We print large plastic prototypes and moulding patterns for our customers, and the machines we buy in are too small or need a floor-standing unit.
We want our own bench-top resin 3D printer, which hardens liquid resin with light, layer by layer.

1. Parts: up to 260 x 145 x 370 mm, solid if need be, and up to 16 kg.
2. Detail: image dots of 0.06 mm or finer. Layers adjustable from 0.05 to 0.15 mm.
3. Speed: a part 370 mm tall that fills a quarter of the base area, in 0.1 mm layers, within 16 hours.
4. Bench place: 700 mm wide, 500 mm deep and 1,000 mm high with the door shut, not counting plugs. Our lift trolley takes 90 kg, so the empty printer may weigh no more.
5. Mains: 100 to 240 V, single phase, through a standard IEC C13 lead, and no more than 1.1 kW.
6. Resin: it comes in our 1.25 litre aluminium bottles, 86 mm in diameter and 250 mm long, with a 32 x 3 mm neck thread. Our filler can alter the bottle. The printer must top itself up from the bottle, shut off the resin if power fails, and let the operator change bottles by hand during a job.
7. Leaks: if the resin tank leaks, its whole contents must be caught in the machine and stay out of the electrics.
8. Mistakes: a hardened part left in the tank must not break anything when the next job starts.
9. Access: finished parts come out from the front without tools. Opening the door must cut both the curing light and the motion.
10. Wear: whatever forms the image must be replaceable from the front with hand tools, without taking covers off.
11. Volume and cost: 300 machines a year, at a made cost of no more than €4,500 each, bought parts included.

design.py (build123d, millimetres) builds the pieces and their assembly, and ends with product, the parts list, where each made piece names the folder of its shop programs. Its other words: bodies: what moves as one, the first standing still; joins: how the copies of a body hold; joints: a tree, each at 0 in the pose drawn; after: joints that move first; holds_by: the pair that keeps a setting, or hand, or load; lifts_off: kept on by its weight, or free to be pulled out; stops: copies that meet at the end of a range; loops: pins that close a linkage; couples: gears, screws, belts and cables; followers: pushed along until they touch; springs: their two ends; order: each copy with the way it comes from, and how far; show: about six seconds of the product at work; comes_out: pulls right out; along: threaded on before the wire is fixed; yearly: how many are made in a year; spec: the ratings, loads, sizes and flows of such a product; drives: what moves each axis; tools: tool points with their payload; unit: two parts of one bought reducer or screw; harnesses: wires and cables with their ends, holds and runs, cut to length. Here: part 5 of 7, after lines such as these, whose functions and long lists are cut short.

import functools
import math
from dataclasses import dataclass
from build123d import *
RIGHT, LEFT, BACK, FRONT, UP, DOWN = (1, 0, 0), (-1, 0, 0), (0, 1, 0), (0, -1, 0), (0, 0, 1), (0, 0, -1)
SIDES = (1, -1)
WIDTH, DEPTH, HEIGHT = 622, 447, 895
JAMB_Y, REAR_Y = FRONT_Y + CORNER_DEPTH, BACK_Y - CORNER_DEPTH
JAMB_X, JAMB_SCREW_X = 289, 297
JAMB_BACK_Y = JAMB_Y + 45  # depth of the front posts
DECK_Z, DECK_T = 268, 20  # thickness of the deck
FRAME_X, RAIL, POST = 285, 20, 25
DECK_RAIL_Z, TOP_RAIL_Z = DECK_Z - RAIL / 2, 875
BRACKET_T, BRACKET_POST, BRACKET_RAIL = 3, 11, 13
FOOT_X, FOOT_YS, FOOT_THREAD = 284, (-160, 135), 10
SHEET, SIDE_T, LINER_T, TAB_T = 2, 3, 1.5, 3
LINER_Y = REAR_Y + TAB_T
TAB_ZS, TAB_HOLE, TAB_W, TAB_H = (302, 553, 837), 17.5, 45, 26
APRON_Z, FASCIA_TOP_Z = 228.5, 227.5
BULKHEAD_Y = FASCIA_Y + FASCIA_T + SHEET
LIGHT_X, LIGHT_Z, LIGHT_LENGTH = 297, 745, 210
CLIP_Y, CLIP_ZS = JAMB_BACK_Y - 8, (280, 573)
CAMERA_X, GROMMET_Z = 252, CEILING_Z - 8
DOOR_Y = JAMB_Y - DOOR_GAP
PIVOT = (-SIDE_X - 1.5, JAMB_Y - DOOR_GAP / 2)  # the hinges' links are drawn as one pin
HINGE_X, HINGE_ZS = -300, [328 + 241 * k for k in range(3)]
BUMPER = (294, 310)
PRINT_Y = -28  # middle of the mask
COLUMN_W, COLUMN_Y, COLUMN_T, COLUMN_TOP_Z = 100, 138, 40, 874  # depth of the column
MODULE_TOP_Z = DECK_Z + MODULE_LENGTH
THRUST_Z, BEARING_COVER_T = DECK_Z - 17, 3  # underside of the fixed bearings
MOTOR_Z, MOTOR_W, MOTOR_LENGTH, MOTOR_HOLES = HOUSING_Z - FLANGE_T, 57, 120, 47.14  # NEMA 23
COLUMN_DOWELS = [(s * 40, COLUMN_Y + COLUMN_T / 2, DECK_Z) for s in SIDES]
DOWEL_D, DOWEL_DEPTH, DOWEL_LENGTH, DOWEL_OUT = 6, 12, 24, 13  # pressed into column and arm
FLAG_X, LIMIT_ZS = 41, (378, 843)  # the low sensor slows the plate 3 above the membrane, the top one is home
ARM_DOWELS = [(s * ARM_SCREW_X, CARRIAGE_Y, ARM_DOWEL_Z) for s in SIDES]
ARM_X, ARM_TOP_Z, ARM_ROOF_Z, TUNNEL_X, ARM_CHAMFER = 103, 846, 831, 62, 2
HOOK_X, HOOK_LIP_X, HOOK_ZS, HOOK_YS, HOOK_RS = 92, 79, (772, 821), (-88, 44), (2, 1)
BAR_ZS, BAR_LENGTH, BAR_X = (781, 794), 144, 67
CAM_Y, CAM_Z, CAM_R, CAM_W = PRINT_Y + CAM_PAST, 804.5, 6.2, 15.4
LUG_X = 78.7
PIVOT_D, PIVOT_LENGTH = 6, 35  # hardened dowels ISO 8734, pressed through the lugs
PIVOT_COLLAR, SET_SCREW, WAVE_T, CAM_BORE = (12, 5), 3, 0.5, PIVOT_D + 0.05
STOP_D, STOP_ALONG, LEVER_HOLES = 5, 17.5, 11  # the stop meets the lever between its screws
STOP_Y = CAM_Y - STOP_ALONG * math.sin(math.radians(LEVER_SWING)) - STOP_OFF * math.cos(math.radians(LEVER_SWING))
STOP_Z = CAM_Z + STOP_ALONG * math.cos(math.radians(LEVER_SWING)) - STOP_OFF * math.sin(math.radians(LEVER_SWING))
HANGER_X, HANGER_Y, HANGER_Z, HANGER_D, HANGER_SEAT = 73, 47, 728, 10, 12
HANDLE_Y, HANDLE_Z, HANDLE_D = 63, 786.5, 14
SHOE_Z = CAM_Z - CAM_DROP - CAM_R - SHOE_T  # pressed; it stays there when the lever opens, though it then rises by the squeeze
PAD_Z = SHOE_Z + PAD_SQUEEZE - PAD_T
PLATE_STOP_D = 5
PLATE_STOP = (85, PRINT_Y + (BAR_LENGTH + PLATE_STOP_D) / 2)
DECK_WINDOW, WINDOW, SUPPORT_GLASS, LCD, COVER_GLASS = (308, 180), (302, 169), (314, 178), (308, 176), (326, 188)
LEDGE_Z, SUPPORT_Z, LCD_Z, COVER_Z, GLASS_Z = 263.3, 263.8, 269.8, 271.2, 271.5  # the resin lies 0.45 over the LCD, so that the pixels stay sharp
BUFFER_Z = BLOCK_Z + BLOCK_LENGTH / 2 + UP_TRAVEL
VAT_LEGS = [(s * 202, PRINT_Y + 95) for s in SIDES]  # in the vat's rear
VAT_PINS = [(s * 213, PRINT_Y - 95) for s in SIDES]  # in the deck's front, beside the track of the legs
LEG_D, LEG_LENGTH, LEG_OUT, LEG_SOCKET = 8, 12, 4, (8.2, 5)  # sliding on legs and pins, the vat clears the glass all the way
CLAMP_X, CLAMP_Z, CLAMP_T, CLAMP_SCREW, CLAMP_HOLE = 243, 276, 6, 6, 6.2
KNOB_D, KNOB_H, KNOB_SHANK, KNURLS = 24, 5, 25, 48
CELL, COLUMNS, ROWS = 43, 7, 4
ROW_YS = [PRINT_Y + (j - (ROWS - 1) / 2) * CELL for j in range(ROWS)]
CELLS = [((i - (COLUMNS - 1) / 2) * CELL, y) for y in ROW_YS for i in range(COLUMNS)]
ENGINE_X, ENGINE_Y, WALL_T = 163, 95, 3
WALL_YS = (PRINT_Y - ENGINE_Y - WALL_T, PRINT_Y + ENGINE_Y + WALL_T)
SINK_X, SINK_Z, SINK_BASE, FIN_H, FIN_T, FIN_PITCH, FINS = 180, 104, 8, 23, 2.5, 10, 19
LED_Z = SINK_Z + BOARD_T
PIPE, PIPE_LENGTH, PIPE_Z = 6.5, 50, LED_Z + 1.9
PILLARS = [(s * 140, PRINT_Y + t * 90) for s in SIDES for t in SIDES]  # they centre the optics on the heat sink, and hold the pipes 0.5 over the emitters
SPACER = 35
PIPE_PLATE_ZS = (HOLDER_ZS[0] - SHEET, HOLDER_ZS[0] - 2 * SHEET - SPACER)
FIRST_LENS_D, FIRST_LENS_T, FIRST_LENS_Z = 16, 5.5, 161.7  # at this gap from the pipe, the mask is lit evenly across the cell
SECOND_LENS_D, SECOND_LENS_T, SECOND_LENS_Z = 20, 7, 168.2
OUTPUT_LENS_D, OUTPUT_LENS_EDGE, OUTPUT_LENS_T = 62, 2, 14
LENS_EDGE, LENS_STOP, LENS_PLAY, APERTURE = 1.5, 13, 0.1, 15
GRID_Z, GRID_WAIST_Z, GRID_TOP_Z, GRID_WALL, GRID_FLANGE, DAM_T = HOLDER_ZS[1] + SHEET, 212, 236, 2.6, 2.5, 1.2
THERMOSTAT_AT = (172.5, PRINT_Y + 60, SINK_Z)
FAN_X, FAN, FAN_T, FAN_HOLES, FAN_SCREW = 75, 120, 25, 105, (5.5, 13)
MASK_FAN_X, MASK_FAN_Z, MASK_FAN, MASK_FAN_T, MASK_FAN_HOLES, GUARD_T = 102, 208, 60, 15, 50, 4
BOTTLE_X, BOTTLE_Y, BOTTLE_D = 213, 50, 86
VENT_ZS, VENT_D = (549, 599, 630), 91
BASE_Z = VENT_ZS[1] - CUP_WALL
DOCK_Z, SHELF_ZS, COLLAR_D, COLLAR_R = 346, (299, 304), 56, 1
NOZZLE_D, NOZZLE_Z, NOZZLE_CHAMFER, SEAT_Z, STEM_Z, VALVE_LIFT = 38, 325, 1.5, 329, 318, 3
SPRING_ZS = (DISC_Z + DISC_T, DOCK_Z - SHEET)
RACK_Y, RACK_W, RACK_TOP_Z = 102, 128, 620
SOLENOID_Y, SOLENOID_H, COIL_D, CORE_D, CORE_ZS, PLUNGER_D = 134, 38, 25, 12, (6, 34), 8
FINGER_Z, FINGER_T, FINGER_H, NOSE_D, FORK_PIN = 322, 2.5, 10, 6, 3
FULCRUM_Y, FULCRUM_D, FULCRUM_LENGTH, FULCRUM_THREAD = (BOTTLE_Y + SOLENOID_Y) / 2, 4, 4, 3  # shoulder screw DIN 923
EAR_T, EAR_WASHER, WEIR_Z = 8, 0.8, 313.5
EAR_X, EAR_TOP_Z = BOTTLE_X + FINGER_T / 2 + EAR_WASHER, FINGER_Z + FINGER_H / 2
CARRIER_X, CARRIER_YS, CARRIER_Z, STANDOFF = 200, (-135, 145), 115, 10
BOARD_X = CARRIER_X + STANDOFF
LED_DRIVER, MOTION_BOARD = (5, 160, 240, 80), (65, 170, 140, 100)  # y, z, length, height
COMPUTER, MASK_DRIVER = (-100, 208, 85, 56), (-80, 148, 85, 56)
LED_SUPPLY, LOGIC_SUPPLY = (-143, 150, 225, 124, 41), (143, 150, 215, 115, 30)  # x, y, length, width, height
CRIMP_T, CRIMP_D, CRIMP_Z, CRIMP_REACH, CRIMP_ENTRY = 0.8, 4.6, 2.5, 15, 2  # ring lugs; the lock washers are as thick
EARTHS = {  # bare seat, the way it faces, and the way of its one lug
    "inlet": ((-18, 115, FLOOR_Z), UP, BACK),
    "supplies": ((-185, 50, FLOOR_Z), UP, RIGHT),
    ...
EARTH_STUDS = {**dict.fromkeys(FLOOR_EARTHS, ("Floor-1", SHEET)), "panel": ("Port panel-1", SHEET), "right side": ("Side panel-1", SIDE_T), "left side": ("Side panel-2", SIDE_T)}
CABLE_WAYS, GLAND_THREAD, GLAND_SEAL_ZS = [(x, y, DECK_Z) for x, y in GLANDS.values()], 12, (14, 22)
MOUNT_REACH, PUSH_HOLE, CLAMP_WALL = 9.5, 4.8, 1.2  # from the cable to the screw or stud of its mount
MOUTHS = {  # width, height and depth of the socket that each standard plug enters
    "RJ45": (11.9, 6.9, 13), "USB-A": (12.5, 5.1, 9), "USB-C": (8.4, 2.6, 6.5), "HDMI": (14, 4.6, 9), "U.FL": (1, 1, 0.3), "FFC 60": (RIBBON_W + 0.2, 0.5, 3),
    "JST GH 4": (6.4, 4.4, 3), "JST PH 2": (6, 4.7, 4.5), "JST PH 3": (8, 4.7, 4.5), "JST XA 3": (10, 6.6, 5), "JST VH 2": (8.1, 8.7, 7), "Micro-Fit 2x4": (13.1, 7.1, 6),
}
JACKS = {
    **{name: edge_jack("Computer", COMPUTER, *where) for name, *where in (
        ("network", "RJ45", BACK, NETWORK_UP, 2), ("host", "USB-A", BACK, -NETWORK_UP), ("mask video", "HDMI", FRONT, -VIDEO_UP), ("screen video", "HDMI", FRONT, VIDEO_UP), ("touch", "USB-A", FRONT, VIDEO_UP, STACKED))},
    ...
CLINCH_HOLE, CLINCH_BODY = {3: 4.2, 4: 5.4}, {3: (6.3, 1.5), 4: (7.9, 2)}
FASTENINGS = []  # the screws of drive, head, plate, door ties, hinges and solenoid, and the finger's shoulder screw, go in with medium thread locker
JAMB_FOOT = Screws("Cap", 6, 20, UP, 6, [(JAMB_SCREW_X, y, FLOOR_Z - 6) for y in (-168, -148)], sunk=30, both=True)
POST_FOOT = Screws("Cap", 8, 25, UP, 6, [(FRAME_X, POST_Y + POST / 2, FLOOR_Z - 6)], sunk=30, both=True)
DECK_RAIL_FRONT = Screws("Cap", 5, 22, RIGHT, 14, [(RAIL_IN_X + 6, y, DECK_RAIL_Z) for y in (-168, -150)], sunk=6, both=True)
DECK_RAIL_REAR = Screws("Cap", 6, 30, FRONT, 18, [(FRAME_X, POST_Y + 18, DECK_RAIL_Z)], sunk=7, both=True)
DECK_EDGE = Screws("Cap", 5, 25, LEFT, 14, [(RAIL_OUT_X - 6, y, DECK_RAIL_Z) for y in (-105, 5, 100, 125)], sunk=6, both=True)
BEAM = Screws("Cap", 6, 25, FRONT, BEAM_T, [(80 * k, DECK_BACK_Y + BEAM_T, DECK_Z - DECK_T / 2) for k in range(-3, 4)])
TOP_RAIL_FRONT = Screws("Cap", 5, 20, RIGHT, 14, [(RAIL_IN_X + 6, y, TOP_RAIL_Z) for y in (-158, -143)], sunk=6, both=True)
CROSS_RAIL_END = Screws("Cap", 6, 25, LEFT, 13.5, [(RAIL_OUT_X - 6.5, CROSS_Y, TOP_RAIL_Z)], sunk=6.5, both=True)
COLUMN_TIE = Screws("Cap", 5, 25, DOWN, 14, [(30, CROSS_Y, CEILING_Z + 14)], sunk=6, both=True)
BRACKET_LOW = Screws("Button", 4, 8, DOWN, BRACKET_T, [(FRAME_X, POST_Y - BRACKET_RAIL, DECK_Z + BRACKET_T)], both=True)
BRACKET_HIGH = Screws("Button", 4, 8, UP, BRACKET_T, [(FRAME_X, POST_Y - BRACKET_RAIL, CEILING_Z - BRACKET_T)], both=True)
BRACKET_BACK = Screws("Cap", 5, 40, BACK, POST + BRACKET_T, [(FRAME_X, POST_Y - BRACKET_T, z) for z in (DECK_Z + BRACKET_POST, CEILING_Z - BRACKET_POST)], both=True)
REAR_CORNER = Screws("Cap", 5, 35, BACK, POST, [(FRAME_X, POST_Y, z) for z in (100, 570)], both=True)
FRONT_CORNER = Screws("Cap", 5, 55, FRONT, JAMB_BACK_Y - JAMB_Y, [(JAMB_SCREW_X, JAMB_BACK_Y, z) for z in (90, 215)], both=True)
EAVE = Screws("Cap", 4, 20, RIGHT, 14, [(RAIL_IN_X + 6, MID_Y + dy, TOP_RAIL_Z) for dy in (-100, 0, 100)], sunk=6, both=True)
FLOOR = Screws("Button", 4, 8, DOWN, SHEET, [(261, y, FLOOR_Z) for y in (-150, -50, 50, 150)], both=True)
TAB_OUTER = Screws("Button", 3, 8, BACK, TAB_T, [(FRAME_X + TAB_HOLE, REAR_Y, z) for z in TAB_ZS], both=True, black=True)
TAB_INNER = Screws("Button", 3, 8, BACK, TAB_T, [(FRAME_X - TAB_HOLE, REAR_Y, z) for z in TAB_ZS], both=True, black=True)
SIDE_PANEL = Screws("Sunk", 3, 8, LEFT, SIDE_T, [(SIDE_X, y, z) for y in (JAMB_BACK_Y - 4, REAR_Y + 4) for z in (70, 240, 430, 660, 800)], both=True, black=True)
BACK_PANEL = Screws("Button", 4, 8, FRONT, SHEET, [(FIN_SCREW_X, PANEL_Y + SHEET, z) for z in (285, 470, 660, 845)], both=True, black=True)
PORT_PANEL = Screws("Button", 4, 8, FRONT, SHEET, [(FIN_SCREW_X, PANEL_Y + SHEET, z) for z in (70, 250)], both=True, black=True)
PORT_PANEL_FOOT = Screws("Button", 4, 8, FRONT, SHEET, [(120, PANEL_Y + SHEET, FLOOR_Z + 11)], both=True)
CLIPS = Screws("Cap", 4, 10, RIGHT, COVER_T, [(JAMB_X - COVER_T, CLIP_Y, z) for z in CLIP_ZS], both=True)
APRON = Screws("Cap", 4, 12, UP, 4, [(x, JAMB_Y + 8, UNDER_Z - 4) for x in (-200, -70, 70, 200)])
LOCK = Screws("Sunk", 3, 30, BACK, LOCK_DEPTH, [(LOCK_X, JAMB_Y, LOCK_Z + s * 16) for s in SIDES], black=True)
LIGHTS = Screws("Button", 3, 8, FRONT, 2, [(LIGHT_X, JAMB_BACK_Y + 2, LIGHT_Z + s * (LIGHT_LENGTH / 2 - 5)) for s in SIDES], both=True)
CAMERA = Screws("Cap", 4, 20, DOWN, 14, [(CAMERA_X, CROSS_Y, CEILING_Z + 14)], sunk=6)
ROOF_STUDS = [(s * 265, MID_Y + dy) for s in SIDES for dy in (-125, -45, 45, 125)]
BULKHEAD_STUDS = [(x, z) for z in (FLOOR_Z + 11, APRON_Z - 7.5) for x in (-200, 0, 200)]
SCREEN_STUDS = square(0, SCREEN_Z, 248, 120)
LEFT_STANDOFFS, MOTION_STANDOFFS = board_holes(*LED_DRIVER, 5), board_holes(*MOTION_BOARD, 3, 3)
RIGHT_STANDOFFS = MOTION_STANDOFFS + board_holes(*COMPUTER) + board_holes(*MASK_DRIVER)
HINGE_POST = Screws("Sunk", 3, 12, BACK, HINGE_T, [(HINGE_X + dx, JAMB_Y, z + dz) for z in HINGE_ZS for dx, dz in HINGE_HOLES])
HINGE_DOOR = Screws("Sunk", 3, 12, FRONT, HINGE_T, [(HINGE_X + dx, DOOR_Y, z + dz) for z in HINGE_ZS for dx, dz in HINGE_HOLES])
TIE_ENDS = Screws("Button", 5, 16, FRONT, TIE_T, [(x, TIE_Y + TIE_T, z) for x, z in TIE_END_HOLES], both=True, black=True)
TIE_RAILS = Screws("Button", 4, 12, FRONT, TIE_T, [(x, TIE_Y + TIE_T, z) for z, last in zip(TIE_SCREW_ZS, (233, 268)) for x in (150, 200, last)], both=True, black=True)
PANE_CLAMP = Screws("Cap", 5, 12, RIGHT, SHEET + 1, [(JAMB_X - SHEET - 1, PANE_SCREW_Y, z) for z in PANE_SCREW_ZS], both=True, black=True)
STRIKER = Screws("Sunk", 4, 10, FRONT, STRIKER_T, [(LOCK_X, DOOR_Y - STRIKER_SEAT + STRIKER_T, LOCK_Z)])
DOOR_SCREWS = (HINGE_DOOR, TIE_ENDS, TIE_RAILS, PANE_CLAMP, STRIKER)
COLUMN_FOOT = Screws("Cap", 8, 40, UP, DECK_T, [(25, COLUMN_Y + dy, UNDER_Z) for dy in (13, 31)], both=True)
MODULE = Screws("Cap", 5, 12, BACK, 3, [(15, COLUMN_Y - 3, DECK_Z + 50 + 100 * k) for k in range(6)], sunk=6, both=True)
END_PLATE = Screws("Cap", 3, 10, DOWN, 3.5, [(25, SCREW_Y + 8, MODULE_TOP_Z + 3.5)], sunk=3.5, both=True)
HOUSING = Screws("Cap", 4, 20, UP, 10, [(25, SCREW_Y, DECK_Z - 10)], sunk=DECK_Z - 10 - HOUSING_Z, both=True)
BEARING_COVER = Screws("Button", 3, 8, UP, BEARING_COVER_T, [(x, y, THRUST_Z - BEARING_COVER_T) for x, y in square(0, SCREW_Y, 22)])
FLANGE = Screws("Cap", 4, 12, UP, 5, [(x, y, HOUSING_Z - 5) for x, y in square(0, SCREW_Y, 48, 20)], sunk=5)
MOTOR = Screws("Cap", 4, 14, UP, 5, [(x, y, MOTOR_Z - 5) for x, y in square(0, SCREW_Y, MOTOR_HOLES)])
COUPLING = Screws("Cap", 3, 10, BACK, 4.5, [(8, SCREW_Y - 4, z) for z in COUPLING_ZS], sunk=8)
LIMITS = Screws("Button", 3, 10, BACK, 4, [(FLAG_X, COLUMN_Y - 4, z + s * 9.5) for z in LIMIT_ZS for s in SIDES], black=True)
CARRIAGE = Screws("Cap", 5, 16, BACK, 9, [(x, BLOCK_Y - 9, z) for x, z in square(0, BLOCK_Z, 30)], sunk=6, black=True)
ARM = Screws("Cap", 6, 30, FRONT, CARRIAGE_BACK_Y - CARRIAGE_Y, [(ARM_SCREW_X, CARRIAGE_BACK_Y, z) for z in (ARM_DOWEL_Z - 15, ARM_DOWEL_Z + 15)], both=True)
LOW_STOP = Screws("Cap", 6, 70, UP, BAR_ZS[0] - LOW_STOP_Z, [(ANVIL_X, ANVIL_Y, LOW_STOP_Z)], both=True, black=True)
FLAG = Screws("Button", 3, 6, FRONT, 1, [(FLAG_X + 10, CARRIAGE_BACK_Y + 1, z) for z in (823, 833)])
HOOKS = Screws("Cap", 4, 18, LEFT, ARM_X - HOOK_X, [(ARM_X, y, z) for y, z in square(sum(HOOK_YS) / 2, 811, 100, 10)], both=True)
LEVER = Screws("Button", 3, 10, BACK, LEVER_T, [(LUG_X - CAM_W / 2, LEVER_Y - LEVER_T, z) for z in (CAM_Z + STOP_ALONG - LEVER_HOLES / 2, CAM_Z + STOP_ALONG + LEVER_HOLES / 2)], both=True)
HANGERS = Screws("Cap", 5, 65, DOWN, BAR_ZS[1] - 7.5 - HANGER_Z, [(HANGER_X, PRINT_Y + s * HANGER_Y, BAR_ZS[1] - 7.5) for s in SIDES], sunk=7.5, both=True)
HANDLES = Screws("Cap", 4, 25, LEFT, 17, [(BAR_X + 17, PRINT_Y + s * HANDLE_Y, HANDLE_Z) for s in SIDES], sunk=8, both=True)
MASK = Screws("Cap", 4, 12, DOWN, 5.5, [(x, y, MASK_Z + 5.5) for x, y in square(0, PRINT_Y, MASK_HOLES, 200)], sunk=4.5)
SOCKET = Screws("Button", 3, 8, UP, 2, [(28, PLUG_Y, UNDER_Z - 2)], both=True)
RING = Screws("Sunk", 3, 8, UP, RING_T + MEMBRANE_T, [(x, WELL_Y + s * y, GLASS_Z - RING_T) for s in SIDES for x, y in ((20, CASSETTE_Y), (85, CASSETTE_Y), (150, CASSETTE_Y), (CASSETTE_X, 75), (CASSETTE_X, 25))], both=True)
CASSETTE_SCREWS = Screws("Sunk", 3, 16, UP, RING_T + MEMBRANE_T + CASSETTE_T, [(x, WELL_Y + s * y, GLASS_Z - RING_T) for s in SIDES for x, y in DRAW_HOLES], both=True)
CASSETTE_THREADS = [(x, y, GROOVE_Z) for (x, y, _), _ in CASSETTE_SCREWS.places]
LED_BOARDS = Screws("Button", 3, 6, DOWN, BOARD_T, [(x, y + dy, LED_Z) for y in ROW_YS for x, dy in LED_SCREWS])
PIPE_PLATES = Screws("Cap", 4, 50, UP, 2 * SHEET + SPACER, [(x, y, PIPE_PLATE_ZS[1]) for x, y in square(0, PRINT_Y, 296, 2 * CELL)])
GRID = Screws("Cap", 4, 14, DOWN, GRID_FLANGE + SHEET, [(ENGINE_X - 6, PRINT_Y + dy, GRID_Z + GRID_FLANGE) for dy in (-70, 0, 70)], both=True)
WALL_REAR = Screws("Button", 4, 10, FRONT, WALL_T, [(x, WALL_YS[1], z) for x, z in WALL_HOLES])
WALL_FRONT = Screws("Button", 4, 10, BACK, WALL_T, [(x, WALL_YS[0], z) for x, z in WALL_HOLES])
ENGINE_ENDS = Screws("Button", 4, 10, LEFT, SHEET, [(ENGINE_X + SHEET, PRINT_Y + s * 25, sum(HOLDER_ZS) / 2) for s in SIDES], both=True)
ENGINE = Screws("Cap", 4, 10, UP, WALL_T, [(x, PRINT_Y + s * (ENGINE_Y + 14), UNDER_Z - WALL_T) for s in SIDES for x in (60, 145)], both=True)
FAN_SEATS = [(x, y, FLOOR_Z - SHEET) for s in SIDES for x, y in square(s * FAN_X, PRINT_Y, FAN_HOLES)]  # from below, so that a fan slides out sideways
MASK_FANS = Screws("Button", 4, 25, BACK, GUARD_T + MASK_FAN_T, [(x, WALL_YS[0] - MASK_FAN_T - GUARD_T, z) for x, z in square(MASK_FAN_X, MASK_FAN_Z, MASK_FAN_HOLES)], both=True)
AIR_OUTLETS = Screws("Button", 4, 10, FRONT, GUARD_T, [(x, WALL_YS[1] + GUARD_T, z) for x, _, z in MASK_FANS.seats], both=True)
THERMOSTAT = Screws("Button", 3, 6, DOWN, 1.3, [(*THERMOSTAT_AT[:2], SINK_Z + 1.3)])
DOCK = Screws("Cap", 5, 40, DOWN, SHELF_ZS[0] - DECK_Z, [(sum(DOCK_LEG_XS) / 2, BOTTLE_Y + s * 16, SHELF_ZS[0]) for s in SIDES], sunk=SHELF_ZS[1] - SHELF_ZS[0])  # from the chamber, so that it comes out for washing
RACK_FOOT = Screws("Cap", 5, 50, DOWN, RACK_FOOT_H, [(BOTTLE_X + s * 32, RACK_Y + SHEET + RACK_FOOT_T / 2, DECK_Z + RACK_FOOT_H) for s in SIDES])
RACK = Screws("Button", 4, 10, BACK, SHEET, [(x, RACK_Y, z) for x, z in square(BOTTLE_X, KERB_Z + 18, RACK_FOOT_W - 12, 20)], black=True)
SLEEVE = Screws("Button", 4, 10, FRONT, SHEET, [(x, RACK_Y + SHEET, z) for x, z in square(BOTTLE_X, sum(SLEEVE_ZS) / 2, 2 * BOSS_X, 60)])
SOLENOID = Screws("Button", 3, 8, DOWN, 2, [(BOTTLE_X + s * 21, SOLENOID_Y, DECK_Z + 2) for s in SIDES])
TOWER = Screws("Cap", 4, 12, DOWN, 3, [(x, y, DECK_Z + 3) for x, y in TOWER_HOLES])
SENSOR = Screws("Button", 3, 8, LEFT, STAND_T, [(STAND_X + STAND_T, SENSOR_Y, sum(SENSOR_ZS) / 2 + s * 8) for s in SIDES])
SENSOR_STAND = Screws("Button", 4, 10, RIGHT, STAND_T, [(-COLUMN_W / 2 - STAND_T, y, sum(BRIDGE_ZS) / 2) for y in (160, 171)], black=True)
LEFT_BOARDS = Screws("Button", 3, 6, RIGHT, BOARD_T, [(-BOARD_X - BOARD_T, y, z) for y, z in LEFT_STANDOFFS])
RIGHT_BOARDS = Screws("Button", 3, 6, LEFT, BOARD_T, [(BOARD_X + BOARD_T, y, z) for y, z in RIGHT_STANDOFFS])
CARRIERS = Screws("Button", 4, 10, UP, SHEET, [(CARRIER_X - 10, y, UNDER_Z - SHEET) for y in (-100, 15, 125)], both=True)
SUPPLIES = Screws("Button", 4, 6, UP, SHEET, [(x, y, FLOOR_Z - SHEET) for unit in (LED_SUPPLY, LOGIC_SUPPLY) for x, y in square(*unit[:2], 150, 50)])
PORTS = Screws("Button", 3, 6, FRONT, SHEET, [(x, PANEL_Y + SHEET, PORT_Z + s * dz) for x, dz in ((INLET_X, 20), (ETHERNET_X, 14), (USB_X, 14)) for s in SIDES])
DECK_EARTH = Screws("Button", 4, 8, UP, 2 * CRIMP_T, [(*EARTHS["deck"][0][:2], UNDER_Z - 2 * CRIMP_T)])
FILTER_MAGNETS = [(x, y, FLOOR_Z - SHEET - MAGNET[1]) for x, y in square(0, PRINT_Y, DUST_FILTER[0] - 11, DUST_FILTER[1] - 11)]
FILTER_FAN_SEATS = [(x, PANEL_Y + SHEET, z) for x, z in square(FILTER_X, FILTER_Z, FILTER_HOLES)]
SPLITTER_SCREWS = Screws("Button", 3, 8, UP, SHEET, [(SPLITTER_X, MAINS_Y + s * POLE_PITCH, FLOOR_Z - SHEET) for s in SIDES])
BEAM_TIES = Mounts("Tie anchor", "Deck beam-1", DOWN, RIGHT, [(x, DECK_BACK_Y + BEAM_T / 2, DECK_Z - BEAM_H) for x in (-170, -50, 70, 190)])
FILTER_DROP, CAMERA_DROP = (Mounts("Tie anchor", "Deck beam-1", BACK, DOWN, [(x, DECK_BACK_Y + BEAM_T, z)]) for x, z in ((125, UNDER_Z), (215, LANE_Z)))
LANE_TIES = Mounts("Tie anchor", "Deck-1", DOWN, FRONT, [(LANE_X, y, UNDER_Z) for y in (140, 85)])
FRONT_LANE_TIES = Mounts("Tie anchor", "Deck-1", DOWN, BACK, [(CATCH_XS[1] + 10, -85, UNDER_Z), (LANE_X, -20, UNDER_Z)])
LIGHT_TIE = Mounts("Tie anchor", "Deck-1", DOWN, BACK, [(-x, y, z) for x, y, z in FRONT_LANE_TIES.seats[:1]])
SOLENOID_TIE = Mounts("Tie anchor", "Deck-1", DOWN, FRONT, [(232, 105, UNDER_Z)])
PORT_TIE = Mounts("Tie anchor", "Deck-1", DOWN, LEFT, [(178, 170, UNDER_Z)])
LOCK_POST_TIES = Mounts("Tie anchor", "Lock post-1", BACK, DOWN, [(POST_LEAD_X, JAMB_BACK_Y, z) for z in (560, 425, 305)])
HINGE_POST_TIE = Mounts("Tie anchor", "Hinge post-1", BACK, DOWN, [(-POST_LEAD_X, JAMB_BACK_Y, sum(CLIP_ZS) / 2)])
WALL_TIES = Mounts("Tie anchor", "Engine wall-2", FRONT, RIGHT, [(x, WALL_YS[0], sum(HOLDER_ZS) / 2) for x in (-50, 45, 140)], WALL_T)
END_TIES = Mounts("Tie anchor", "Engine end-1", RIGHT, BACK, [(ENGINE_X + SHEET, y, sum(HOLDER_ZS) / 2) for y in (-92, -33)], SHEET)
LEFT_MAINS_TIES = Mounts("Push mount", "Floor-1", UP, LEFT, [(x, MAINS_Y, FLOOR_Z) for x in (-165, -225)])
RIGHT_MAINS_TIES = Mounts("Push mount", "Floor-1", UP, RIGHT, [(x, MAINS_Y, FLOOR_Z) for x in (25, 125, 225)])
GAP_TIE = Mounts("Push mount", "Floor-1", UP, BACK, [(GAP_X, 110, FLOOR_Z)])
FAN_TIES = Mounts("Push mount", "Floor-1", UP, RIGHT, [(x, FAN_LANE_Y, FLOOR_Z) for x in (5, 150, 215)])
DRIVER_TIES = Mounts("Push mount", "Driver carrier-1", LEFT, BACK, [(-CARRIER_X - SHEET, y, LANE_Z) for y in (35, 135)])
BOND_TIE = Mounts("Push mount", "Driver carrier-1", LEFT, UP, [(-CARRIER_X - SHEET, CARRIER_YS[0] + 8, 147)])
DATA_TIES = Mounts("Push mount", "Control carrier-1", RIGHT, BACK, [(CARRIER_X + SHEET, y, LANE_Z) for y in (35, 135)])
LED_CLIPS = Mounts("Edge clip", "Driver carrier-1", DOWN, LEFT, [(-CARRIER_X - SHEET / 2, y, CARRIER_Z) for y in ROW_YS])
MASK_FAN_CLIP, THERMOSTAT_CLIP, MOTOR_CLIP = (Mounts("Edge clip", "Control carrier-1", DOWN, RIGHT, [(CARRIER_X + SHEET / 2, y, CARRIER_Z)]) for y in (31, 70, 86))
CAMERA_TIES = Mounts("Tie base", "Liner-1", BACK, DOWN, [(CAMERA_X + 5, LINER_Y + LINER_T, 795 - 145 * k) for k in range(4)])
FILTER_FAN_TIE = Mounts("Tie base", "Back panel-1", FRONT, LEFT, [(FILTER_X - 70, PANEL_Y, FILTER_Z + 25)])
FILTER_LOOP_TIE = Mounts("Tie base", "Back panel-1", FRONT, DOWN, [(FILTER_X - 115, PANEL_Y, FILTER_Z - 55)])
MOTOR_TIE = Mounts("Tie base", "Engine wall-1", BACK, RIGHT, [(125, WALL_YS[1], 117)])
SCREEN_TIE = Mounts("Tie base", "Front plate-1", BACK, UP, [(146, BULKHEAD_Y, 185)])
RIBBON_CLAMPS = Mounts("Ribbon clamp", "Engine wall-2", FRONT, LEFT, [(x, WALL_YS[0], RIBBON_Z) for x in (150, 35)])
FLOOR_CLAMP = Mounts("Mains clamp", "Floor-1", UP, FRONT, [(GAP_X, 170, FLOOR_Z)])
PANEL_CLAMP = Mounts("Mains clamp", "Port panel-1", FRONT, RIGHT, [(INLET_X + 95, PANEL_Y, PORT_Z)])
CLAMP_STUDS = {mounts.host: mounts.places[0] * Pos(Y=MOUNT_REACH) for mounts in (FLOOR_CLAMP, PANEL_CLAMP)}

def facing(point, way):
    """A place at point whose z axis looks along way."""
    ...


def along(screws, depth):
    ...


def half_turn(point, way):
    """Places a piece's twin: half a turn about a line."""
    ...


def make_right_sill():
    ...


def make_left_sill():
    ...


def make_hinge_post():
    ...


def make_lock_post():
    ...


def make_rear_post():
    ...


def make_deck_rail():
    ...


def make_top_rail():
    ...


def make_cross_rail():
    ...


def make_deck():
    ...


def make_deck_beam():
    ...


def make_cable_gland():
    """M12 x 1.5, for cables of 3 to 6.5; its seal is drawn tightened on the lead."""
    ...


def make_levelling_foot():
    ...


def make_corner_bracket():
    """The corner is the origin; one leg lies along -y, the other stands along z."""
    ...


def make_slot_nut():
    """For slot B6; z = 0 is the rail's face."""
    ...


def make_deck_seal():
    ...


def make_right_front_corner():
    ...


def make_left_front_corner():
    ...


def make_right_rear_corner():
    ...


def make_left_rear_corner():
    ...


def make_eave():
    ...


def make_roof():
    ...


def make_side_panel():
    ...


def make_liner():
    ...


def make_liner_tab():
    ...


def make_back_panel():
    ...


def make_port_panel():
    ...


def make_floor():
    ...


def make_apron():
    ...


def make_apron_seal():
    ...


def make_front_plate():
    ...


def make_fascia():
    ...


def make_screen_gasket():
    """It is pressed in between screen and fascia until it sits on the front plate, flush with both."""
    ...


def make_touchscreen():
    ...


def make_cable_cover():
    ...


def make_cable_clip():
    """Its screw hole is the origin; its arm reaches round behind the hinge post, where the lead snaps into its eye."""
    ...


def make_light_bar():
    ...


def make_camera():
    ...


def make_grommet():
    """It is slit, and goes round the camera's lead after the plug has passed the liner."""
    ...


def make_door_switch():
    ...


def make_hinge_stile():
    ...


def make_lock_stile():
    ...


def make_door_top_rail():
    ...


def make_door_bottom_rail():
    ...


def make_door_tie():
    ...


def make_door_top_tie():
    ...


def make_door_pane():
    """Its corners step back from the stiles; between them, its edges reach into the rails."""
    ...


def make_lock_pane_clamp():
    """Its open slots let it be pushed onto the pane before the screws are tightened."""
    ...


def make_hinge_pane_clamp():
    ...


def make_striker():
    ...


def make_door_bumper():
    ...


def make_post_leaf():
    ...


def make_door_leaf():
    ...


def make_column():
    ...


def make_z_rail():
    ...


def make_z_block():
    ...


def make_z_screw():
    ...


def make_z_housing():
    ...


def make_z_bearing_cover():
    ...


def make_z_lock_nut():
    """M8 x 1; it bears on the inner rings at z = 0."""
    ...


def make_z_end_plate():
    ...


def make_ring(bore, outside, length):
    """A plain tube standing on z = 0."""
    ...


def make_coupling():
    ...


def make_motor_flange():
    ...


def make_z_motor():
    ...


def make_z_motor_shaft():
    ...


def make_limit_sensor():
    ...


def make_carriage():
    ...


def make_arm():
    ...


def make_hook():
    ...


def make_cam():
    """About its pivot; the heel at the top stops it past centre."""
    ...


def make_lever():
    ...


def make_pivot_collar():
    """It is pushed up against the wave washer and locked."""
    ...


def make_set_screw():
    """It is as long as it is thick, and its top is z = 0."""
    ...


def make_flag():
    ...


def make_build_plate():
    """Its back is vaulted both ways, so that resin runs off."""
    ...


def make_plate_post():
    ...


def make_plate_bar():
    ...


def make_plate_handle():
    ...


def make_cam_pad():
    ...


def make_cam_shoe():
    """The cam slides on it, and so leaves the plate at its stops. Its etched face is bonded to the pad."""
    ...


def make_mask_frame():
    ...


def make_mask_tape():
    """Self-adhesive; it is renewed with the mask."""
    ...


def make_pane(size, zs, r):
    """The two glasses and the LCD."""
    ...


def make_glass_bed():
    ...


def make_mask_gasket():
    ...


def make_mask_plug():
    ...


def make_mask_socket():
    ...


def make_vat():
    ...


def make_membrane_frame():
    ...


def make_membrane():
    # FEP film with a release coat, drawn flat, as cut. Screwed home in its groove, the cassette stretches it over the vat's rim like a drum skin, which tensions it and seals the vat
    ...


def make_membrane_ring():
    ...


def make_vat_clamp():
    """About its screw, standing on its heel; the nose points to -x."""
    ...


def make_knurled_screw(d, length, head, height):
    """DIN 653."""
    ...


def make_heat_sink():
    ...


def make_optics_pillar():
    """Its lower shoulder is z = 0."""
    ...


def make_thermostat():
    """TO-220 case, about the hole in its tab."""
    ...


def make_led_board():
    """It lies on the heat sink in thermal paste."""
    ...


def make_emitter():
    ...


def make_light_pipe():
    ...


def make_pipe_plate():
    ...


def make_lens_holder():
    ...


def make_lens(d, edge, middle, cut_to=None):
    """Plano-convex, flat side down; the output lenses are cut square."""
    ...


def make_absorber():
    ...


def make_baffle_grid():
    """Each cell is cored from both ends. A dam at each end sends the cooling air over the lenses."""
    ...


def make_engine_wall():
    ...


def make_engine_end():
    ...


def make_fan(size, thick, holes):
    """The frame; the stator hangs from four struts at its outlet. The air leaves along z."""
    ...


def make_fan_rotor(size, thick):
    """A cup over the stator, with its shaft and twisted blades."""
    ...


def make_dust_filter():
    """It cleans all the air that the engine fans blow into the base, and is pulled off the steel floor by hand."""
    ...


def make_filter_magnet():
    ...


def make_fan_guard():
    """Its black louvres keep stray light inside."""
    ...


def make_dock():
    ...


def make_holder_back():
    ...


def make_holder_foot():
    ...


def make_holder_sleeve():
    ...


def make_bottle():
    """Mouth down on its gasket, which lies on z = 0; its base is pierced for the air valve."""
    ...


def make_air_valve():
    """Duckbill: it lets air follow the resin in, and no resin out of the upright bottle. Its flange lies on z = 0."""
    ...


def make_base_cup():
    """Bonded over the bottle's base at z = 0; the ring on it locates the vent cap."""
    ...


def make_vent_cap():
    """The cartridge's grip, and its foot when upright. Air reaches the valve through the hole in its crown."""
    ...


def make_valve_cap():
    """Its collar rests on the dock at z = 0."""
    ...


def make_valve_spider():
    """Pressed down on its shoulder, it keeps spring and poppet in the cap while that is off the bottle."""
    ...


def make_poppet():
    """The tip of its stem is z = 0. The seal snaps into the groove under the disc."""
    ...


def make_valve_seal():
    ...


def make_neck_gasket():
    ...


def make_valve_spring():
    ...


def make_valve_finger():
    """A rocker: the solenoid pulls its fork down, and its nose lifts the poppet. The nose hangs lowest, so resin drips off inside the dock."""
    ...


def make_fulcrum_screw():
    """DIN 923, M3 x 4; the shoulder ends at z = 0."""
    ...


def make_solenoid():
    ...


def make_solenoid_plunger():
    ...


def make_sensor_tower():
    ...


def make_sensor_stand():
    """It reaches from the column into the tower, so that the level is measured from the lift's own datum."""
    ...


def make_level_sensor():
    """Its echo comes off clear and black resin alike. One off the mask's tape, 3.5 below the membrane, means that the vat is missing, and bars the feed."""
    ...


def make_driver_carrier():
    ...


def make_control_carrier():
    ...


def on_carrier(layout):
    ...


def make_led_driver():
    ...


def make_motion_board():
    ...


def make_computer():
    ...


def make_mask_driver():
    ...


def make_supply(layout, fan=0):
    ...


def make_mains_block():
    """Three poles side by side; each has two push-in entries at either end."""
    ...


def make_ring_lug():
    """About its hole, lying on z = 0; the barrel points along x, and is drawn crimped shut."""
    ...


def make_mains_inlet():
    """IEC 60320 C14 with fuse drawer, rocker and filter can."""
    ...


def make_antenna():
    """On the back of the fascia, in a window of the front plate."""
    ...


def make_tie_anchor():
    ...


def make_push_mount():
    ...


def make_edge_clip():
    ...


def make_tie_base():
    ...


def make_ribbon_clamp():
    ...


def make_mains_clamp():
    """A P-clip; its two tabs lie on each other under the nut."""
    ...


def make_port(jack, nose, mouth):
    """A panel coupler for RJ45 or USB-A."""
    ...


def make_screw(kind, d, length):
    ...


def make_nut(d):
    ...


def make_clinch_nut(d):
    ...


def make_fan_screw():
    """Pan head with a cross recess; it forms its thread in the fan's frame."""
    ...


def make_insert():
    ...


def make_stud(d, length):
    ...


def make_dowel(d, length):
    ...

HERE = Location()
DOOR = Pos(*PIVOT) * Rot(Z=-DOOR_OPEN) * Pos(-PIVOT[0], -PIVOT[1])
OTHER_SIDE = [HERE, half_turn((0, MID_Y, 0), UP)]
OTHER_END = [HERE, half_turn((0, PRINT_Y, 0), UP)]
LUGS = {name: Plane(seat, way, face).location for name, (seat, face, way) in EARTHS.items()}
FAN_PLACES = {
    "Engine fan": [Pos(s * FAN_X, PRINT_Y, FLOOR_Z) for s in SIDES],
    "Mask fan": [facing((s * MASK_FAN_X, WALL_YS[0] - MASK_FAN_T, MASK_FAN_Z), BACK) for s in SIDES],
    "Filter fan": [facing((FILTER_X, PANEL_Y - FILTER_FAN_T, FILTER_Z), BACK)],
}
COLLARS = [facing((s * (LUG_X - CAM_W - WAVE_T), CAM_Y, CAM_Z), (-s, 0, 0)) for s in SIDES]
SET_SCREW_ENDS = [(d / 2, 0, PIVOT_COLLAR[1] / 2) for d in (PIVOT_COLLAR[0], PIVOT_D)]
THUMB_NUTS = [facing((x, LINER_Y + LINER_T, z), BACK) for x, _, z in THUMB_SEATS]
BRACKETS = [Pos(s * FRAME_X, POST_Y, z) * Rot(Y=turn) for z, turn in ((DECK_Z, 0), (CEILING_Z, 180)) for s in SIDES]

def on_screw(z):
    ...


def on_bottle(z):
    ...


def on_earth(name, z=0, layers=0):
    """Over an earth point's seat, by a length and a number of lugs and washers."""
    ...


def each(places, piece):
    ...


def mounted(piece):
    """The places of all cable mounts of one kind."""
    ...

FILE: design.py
def screwed(piece):
    """All screws of one size, joint by joint."""
    return [(DOOR if s in DOOR_SCREWS else HERE) * facing(seat, tuple(-v for v in way)) * make_screw(s.kind, s.d, s.length) for s in FASTENINGS if s.piece == piece for seat, way in s.places]


if __name__ == "__main__":
    assembly = Compound(children=[
        HERE * make_deck(),  # Deck-1
        HERE * make_deck_beam(),  # Deck beam-1
        *each([Pos(way) for way in CABLE_WAYS], make_cable_gland()),  # Cable gland
        HERE * make_right_sill(),  # Right sill-1
        HERE * make_left_sill(),  # Left sill-1
        HERE * make_lock_post(),  # Lock post-1
        HERE * make_hinge_post(),  # Hinge post-1
        *each([HERE, Pos(X=-2 * FRAME_X)], make_rear_post()),  # Rear post
        *each([HERE, half_turn((0, 0, DECK_RAIL_Z), BACK)], make_deck_rail()),  # Deck rail
        *each([HERE, half_turn((0, 0, TOP_RAIL_Z), BACK)], make_top_rail()),  # Top rail
        HERE * make_cross_rail(),  # Cross rail-1
        *each([Pos(s * FOOT_X, y) for s in SIDES for y in FOOT_YS], make_levelling_foot()),  # Levelling foot
        *each(BRACKETS, make_corner_bracket()),  # Corner bracket
        *each([place * Pos(Y=-BRACKET_RAIL) for place in BRACKETS], make_slot_nut()),  # Slot nut
        *each([HERE, half_turn((0, 0, DECK_RAIL_Z), BACK)], make_deck_seal()),  # Deck seal
        HERE * make_right_front_corner(),  # Right front corner-1
        HERE * make_left_front_corner(),  # Left front corner-1
        HERE * make_right_rear_corner(),  # Right rear corner-1
        HERE * make_left_rear_corner(),  # Left rear corner-1
        *each(OTHER_SIDE, make_eave()),  # Eave
        HERE * make_roof(),  # Roof-1
        *each(OTHER_SIDE, make_side_panel()),  # Side panel
        HERE * make_liner(),  # Liner-1
        *each([facing((s * FRAME_X, REAR_Y, z), BACK) for s in SIDES for z in TAB_ZS], make_liner_tab()),  # Liner tab
        *each(along(TAB_INNER, TAB_INNER.grip + LINER_T), make_clinch_nut(3)),  # Clinch nut
        *each([place for s, sheet in ((AIR_OUTLETS, WALL_T), (MASK_FANS, WALL_T), (PORT_PANEL_FOOT, SHEET)) for place in along(s, s.grip + sheet)] + THUMB_NUTS, make_clinch_nut(4)),  # Clinch nut M4
        HERE * make_back_panel(),  # Back panel-1
        HERE * make_port_panel(),  # Port panel-1
        HERE * make_floor(),  # Floor-1
        HERE * make_apron(),  # Apron-1
        HERE * make_apron_seal(),  # Apron seal-1
        HERE * make_front_plate(),  # Front plate-1
        HERE * make_fascia(),  # Fascia-1
        HERE * make_touchscreen(),  # Touchscreen-1
        HERE * make_screen_gasket(),  # Screen gasket-1
        HERE * make_cable_cover(),  # Cable cover-1
        *each([Pos(-JAMB_X, CLIP_Y, z) for z in CLIP_ZS], make_cable_clip()),  # Cable clip
        *each([facing((s * LIGHT_X, JAMB_BACK_Y, LIGHT_Z), BACK) for s in SIDES], make_light_bar()),  # Light bar
        HERE * make_camera(),  # Camera-1
        facing((CAMERA_X, LINER_Y, GROMMET_Z), BACK) * make_grommet(),  # Grommet-1
        HERE * make_door_switch(),  # Door switch-1
        *each([facing((x, y, HEIGHT), DOWN) for x, y in ROOF_STUDS] + [facing((x, BULKHEAD_Y - SHEET, z), BACK) for x, z in BULKHEAD_STUDS + SCREEN_STUDS] + each(CLAMP_STUDS.values(), Pos(Z=-SHEET)), make_stud(3, 10)),  # Stud M3
        *each([facing((x, y, HEIGHT - SHEET - 3), DOWN) for x, y in ROOF_STUDS] + [facing((x, BULKHEAD_Y + (3 if z > APRON_Z - 13 else 2), z), BACK) for x, z in BULKHEAD_STUDS + SCREEN_STUDS] + each(CLAMP_STUDS.values(), Pos(Z=2 * CLAMP_WALL)), make_nut(3)),  # Nut M3
        DOOR * make_hinge_stile(),  # Hinge stile-1
        DOOR * make_lock_stile(),  # Lock stile-1
        DOOR * make_door_top_rail(),  # Door top rail-1
        DOOR * make_door_bottom_rail(),  # Door bottom rail-1
        DOOR * make_door_tie(),  # Door tie-1
        DOOR * make_door_top_tie(),  # Door top tie-1
        DOOR * make_door_pane(),  # Door pane-1
        DOOR * make_lock_pane_clamp(),  # Lock pane clamp-1
        DOOR * make_hinge_pane_clamp(),  # Hinge pane clamp-1
        *each([DOOR * place for place in along(PANE_CLAMP, 0)], make_ring(5.3, 10, 1)),  # Washer M5
        DOOR * make_striker(),  # Striker-1
        DOOR * facing((BUMPER[0], DOOR_Y, BUMPER[1]), FRONT) * make_door_bumper(),  # Door bumper-1
        *each([Pos(*PIVOT, z) for z in HINGE_ZS], make_post_leaf()),  # Post leaf
        *each([DOOR * Pos(*PIVOT, z) for z in HINGE_ZS], make_door_leaf()),  # Door leaf
        HERE * make_column(),  # Column-1
        *each([Pos(x, y, z - DOWEL_OUT) for x, y, z in COLUMN_DOWELS], make_dowel(DOWEL_D, DOWEL_LENGTH)),  # Column dowel
        HERE * make_z_rail(),  # Z rail-1
        HERE * make_z_block(),  # Z block-1
        on_screw(0) * make_z_screw(),  # Z screw-1
        HERE * make_z_housing(),  # Z housing-1
        HERE * make_z_bearing_cover(),  # Z bearing cover-1
        HERE * make_z_end_plate(),  # Z end plate-1
        on_screw(THRUST_Z) * make_ring(8, 12.5, 14),  # Bearing pair inner-1
        on_screw(THRUST_Z) * make_ring(12.6, 22, 14),  # Bearing pair outer-1
        on_screw(THRUST_Z) * make_z_lock_nut(),  # Z lock nut-1
        on_screw(MODULE_TOP_Z) * make_ring(6, 8.9, 5),  # Floating bearing inner-1
        on_screw(MODULE_TOP_Z) * make_ring(9, 15, 5),  # Floating bearing outer-1
        *each([on_screw(BUFFER_Z), on_screw(DECK_Z)], make_ring(13, 18, MODULE_TOP_Z - BUFFER_Z)),  # Z buffer
        HERE * make_coupling(),  # Coupling-1
        HERE * make_motor_flange(),  # Motor flange-1
        on_screw(MOTOR_Z) * make_z_motor(),  # Z motor-1
        on_screw(MOTOR_Z) * make_z_motor_shaft(),  # Z motor shaft-1
        *each([facing((FLAG_X, COLUMN_Y, z), FRONT) for z in LIMIT_ZS], make_limit_sensor()),  # Limit sensor
        HERE * make_carriage(),  # Carriage-1
        HERE * make_arm(),  # Arm-1
        *each([facing((x, y + DOWEL_OUT, z), FRONT) for x, y, z in ARM_DOWELS], make_dowel(DOWEL_D, DOWEL_LENGTH)),  # Arm dowel
        *each([HERE, half_turn((0, sum(HOOK_YS) / 2, 0), UP)], make_hook()),  # Hook
        *each([Pos(s * (LUG_X - CAM_W / 2), CAM_Y, CAM_Z) for s in SIDES], make_cam()),  # Cam
        HERE * make_lever(),  # Lever-1
        *each([facing((s * HOOK_X, CAM_Y, CAM_Z), (-s, 0, 0)) for s in SIDES], make_dowel(PIVOT_D, PIVOT_LENGTH)),  # Cam pivot
        *each([facing((s * (LUG_X - CAM_W), CAM_Y, CAM_Z), (-s, 0, 0)) for s in SIDES], make_ring(6.4, 12, WAVE_T)),  # Wave washer
        *each(COLLARS, make_pivot_collar()),  # Pivot collar
        *each([collar * facing(SET_SCREW_ENDS[0], RIGHT) for collar in COLLARS], make_set_screw()),  # Set screw
        *each([facing((s * TUNNEL_X, STOP_Y, STOP_Z), (s, 0, 0)) for s in SIDES], make_dowel(STOP_D, 28)),  # Lever stop
        *each([Pos(s * PLATE_STOP[0], PLATE_STOP[1], BAR_ZS[0] + 6) for s in SIDES], make_dowel(PLATE_STOP_D, 20)),  # Plate stop
        *each([facing((x, y, BAR_ZS[0]), DOWN) for (x, y, _), _ in LOW_STOP.places], make_nut(LOW_STOP.d)),  # Stop nut
        HERE * make_flag(),  # Flag-1
        HERE * make_build_plate(),  # Build plate-1
        *each([Pos(x, y, HANGER_Z) for (x, y, _), _ in HANGERS.places], make_plate_post()),  # Plate post
        *each(OTHER_END, make_plate_bar()),  # Plate bar
        *each([facing((0, PRINT_Y + s * HANDLE_Y, HANDLE_Z), RIGHT) for s in SIDES], make_plate_handle()),  # Plate handle
        *each([Pos(s * HANGER_X, PRINT_Y, PAD_Z) for s in SIDES], make_cam_pad()),  # Cam pad
        *each([Pos(s * HANGER_X, PRINT_Y, SHOE_Z) for s in SIDES], make_cam_shoe()),  # Cam shoe
        HERE * make_mask_frame(),  # Mask frame-1
        HERE * make_mask_tape(),  # Mask tape-1
        HERE * make_glass_bed(),  # Glass bed-1
        HERE * make_pane(SUPPORT_GLASS, (SUPPORT_Z, LCD_Z), 4),  # Support glass-1
        HERE * make_pane(LCD, (LCD_Z, COVER_Z), 0),  # LCD-1
        HERE * make_mask_gasket(),  # Mask gasket-1
        HERE * make_pane(COVER_GLASS, (COVER_Z, GLASS_Z), 10),  # Cover glass-1
        HERE * make_mask_plug(),  # Mask plug-1
        HERE * make_mask_socket(),  # Mask socket-1
        HERE * make_vat(),  # Vat-1
        *each([Pos(x, y, DECK_Z - LEG_OUT) for x, y in VAT_LEGS], make_dowel(LEG_D, LEG_LENGTH)),  # Vat leg
        *each([Pos(x, y, DECK_Z + LEG_OUT - LEG_LENGTH) for x, y in VAT_PINS], make_dowel(LEG_D, LEG_LENGTH)),  # Vat pin
        HERE * make_membrane_frame(),  # Membrane frame-1
        HERE * make_membrane(),  # Membrane-1
        HERE * make_membrane_ring(),  # Membrane ring-1
        *each([end * Pos(CLAMP_X, PRINT_Y, DECK_Z) for end in OTHER_END], make_vat_clamp()),  # Vat clamp

        *each([Pos(s * CLAMP_X, PRINT_Y, CLAMP_Z + CLAMP_T) for s in SIDES], make_knurled_screw(CLAMP_SCREW, KNOB_SHANK, KNOB_D, KNOB_H)),  # Vat screw
        HERE * make_heat_sink(),  # Heat sink-1
        *each([Pos(x, y, SINK_Z) for x, y in PILLARS], make_optics_pillar()),  # Optics pillar
        Pos(THERMOSTAT_AT) * make_thermostat(),  # Thermostat-1
        *each([Pos(0, y, SINK_Z) for y in ROW_YS], make_led_board()),  # LED board
        *each([Pos(x, y, LED_Z) for x, y in CELLS], make_emitter()),  # Emitter
        *each([Pos(x, y, PIPE_Z) for x, y in CELLS], make_light_pipe()),  # Light pipe
        *each([Pos(Z=z - PIPE_PLATE_ZS[0]) for z in PIPE_PLATE_ZS], make_pipe_plate()),  # Pipe plate
        *each(along(PIPE_PLATES, SHEET), make_ring(4.3, 8, SPACER)),  # Spacer
        HERE * make_lens_holder(),  # Lens holder-1
        *each([Pos(x, y, FIRST_LENS_Z) for x, y in CELLS], make_lens(FIRST_LENS_D, LENS_EDGE, FIRST_LENS_T)),  # First lens
        *each([Pos(x, y, SECOND_LENS_Z) for x, y in CELLS], make_lens(SECOND_LENS_D, LENS_EDGE, SECOND_LENS_T)),  # Second lens
        HERE * make_absorber(),  # Absorber-1
        HERE * make_baffle_grid(),  # Baffle grid-1
        *each([Pos(x, y, GRID_TOP_Z) for x, y in CELLS], make_lens(OUTPUT_LENS_D, OUTPUT_LENS_EDGE, OUTPUT_LENS_T, CELL - 0.5)),  # Output lens
        *each(OTHER_END, make_engine_wall()),  # Engine wall
        *each(OTHER_END, make_engine_end()),  # Engine end
        *each(FAN_PLACES["Engine fan"], make_fan(FAN, FAN_T, FAN_HOLES)),  # Engine fan
        *each(FAN_PLACES["Engine fan"], make_fan_rotor(FAN, FAN_T)),  # Engine fan rotor
        *each([facing(seat, DOWN) for seat in FAN_SEATS] + [facing(seat, BACK) for seat in FILTER_FAN_SEATS], make_fan_screw()),  # Fan screw
        *each(FAN_PLACES["Mask fan"], make_fan(MASK_FAN, MASK_FAN_T, MASK_FAN_HOLES)),  # Mask fan
        *each(FAN_PLACES["Mask fan"], make_fan_rotor(MASK_FAN, MASK_FAN_T)),  # Mask fan rotor
        *each([facing((s * MASK_FAN_X, y, MASK_FAN_Z), way) for y, way in ((WALL_YS[0] - MASK_FAN_T, FRONT), (WALL_YS[1], BACK)) for s in SIDES], make_fan_guard()),  # Fan guard
        HERE * make_dust_filter(),  # Dust filter-1
        *each([Pos(at) for at in FILTER_MAGNETS], make_filter_magnet()),  # Filter magnet
        HERE * make_dock(),  # Dock-1
        HERE * make_holder_back(),  # Holder back-1
        HERE * make_holder_foot(),  # Holder foot-1
        HERE * make_holder_sleeve(),  # Holder sleeve-1
        *each([facing((x, RACK_Y, z), BACK) for x, _, z in SLEEVE.seats], make_insert()),  # Insert M4
        on_bottle(DOCK_Z) * make_bottle(),  # Bottle-1
        on_bottle(BASE_Z) * make_air_valve(),  # Air valve-1
        on_bottle(BASE_Z) * make_base_cup(),  # Base cup-1
        on_bottle(VENT_ZS[1]) * make_vent_cap(),  # Vent cap-1
        on_bottle(DOCK_Z) * make_valve_cap(),  # Valve cap-1
        on_bottle(DOCK_Z) * make_neck_gasket(),  # Neck gasket-1
        on_bottle(DOCK_Z - SHEET) * make_valve_spider(),  # Valve spider-1
        on_bottle(STEM_Z) * make_poppet(),  # Poppet-1
        on_bottle(SEAT_Z) * make_valve_seal(),  # Valve seal-1
        on_bottle(SPRING_ZS[0]) * make_valve_spring(),  # Valve spring-1
        HERE * make_valve_finger(),  # Valve finger-1
        facing((EAR_X, FULCRUM_Y, FINGER_Z), LEFT) * make_fulcrum_screw(),  # Fulcrum screw-1
        facing((EAR_X, FULCRUM_Y, FINGER_Z), LEFT) * make_ring(4.3, 9, EAR_WASHER),  # Fulcrum washer-1
        Pos(BOTTLE_X, SOLENOID_Y, DECK_Z) * make_solenoid(),  # Solenoid-1
        Pos(BOTTLE_X, SOLENOID_Y, DECK_Z) * make_solenoid_plunger(),  # Solenoid plunger-1
        HERE * make_sensor_tower(),  # Sensor tower-1
        HERE * make_sensor_stand(),  # Sensor stand-1
        HERE * make_level_sensor(),  # Level sensor-1
        HERE * make_driver_carrier(),  # Driver carrier-1
        HERE * make_control_carrier(),  # Control carrier-1
        *each([facing((s * CARRIER_X, y, z), (s, 0, 0)) for s, holes in ((-1, LEFT_STANDOFFS), (1, RIGHT_STANDOFFS)) for y, z in holes], make_ring(3, CLINCH_HOLE[3], STANDOFF)),  # Standoff
        facing((-BOARD_X, *LED_DRIVER[:2]), LEFT) * make_led_driver(),  # LED driver-1
        on_carrier(MOTION_BOARD) * make_motion_board(),  # Motion board-1
        on_carrier(COMPUTER) * make_computer(),  # Computer-1
        on_carrier(MASK_DRIVER) * make_mask_driver(),  # Mask driver-1
        HERE * make_supply(LED_SUPPLY, fan=60),  # LED supply-1
        HERE * make_supply(LOGIC_SUPPLY),  # Logic supply-1
        HERE * make_mains_inlet(),  # Mains inlet-1
        HERE * make_port(JACKS["network port"], (16.4, 15.4), (11.9, 10)),  # Ethernet port-1
        HERE * make_port(JACKS["host port"], (15.4, 8.4), MOUTHS["USB-A"]),  # USB port-1
        HERE * make_antenna(),  # Antenna-1
        HERE * make_mains_block(),  # Mains block-1
        *each(mounted("Tie anchor"), make_tie_anchor()),  # Tie anchor
        *each(mounted("Push mount"), make_push_mount()),  # Push mount
        *each(mounted("Edge clip"), make_edge_clip()),  # Edge clip
        *each(mounted("Tie base"), make_tie_base()),  # Tie base
        *each(mounted("Ribbon clamp"), make_ribbon_clamp()),  # Ribbon clamp
        *each(mounted("Mains clamp"), make_mains_clamp()),  # Mains clamp
        *each([on_earth(name, -sheet) for name, (_, sheet) in EARTH_STUDS.items()], make_stud(4, 12)),  # Earth stud
        *each([on_earth(name, layers=1) for name in EARTHS], make_ring(4.3, 8, CRIMP_T)),  # Earth lock washer
        *each(LUGS.values(), make_ring_lug()),  # Ring lug
        *each([on_earth(name, layers=2) for name in EARTH_STUDS], make_nut(4)),  # Earth nut
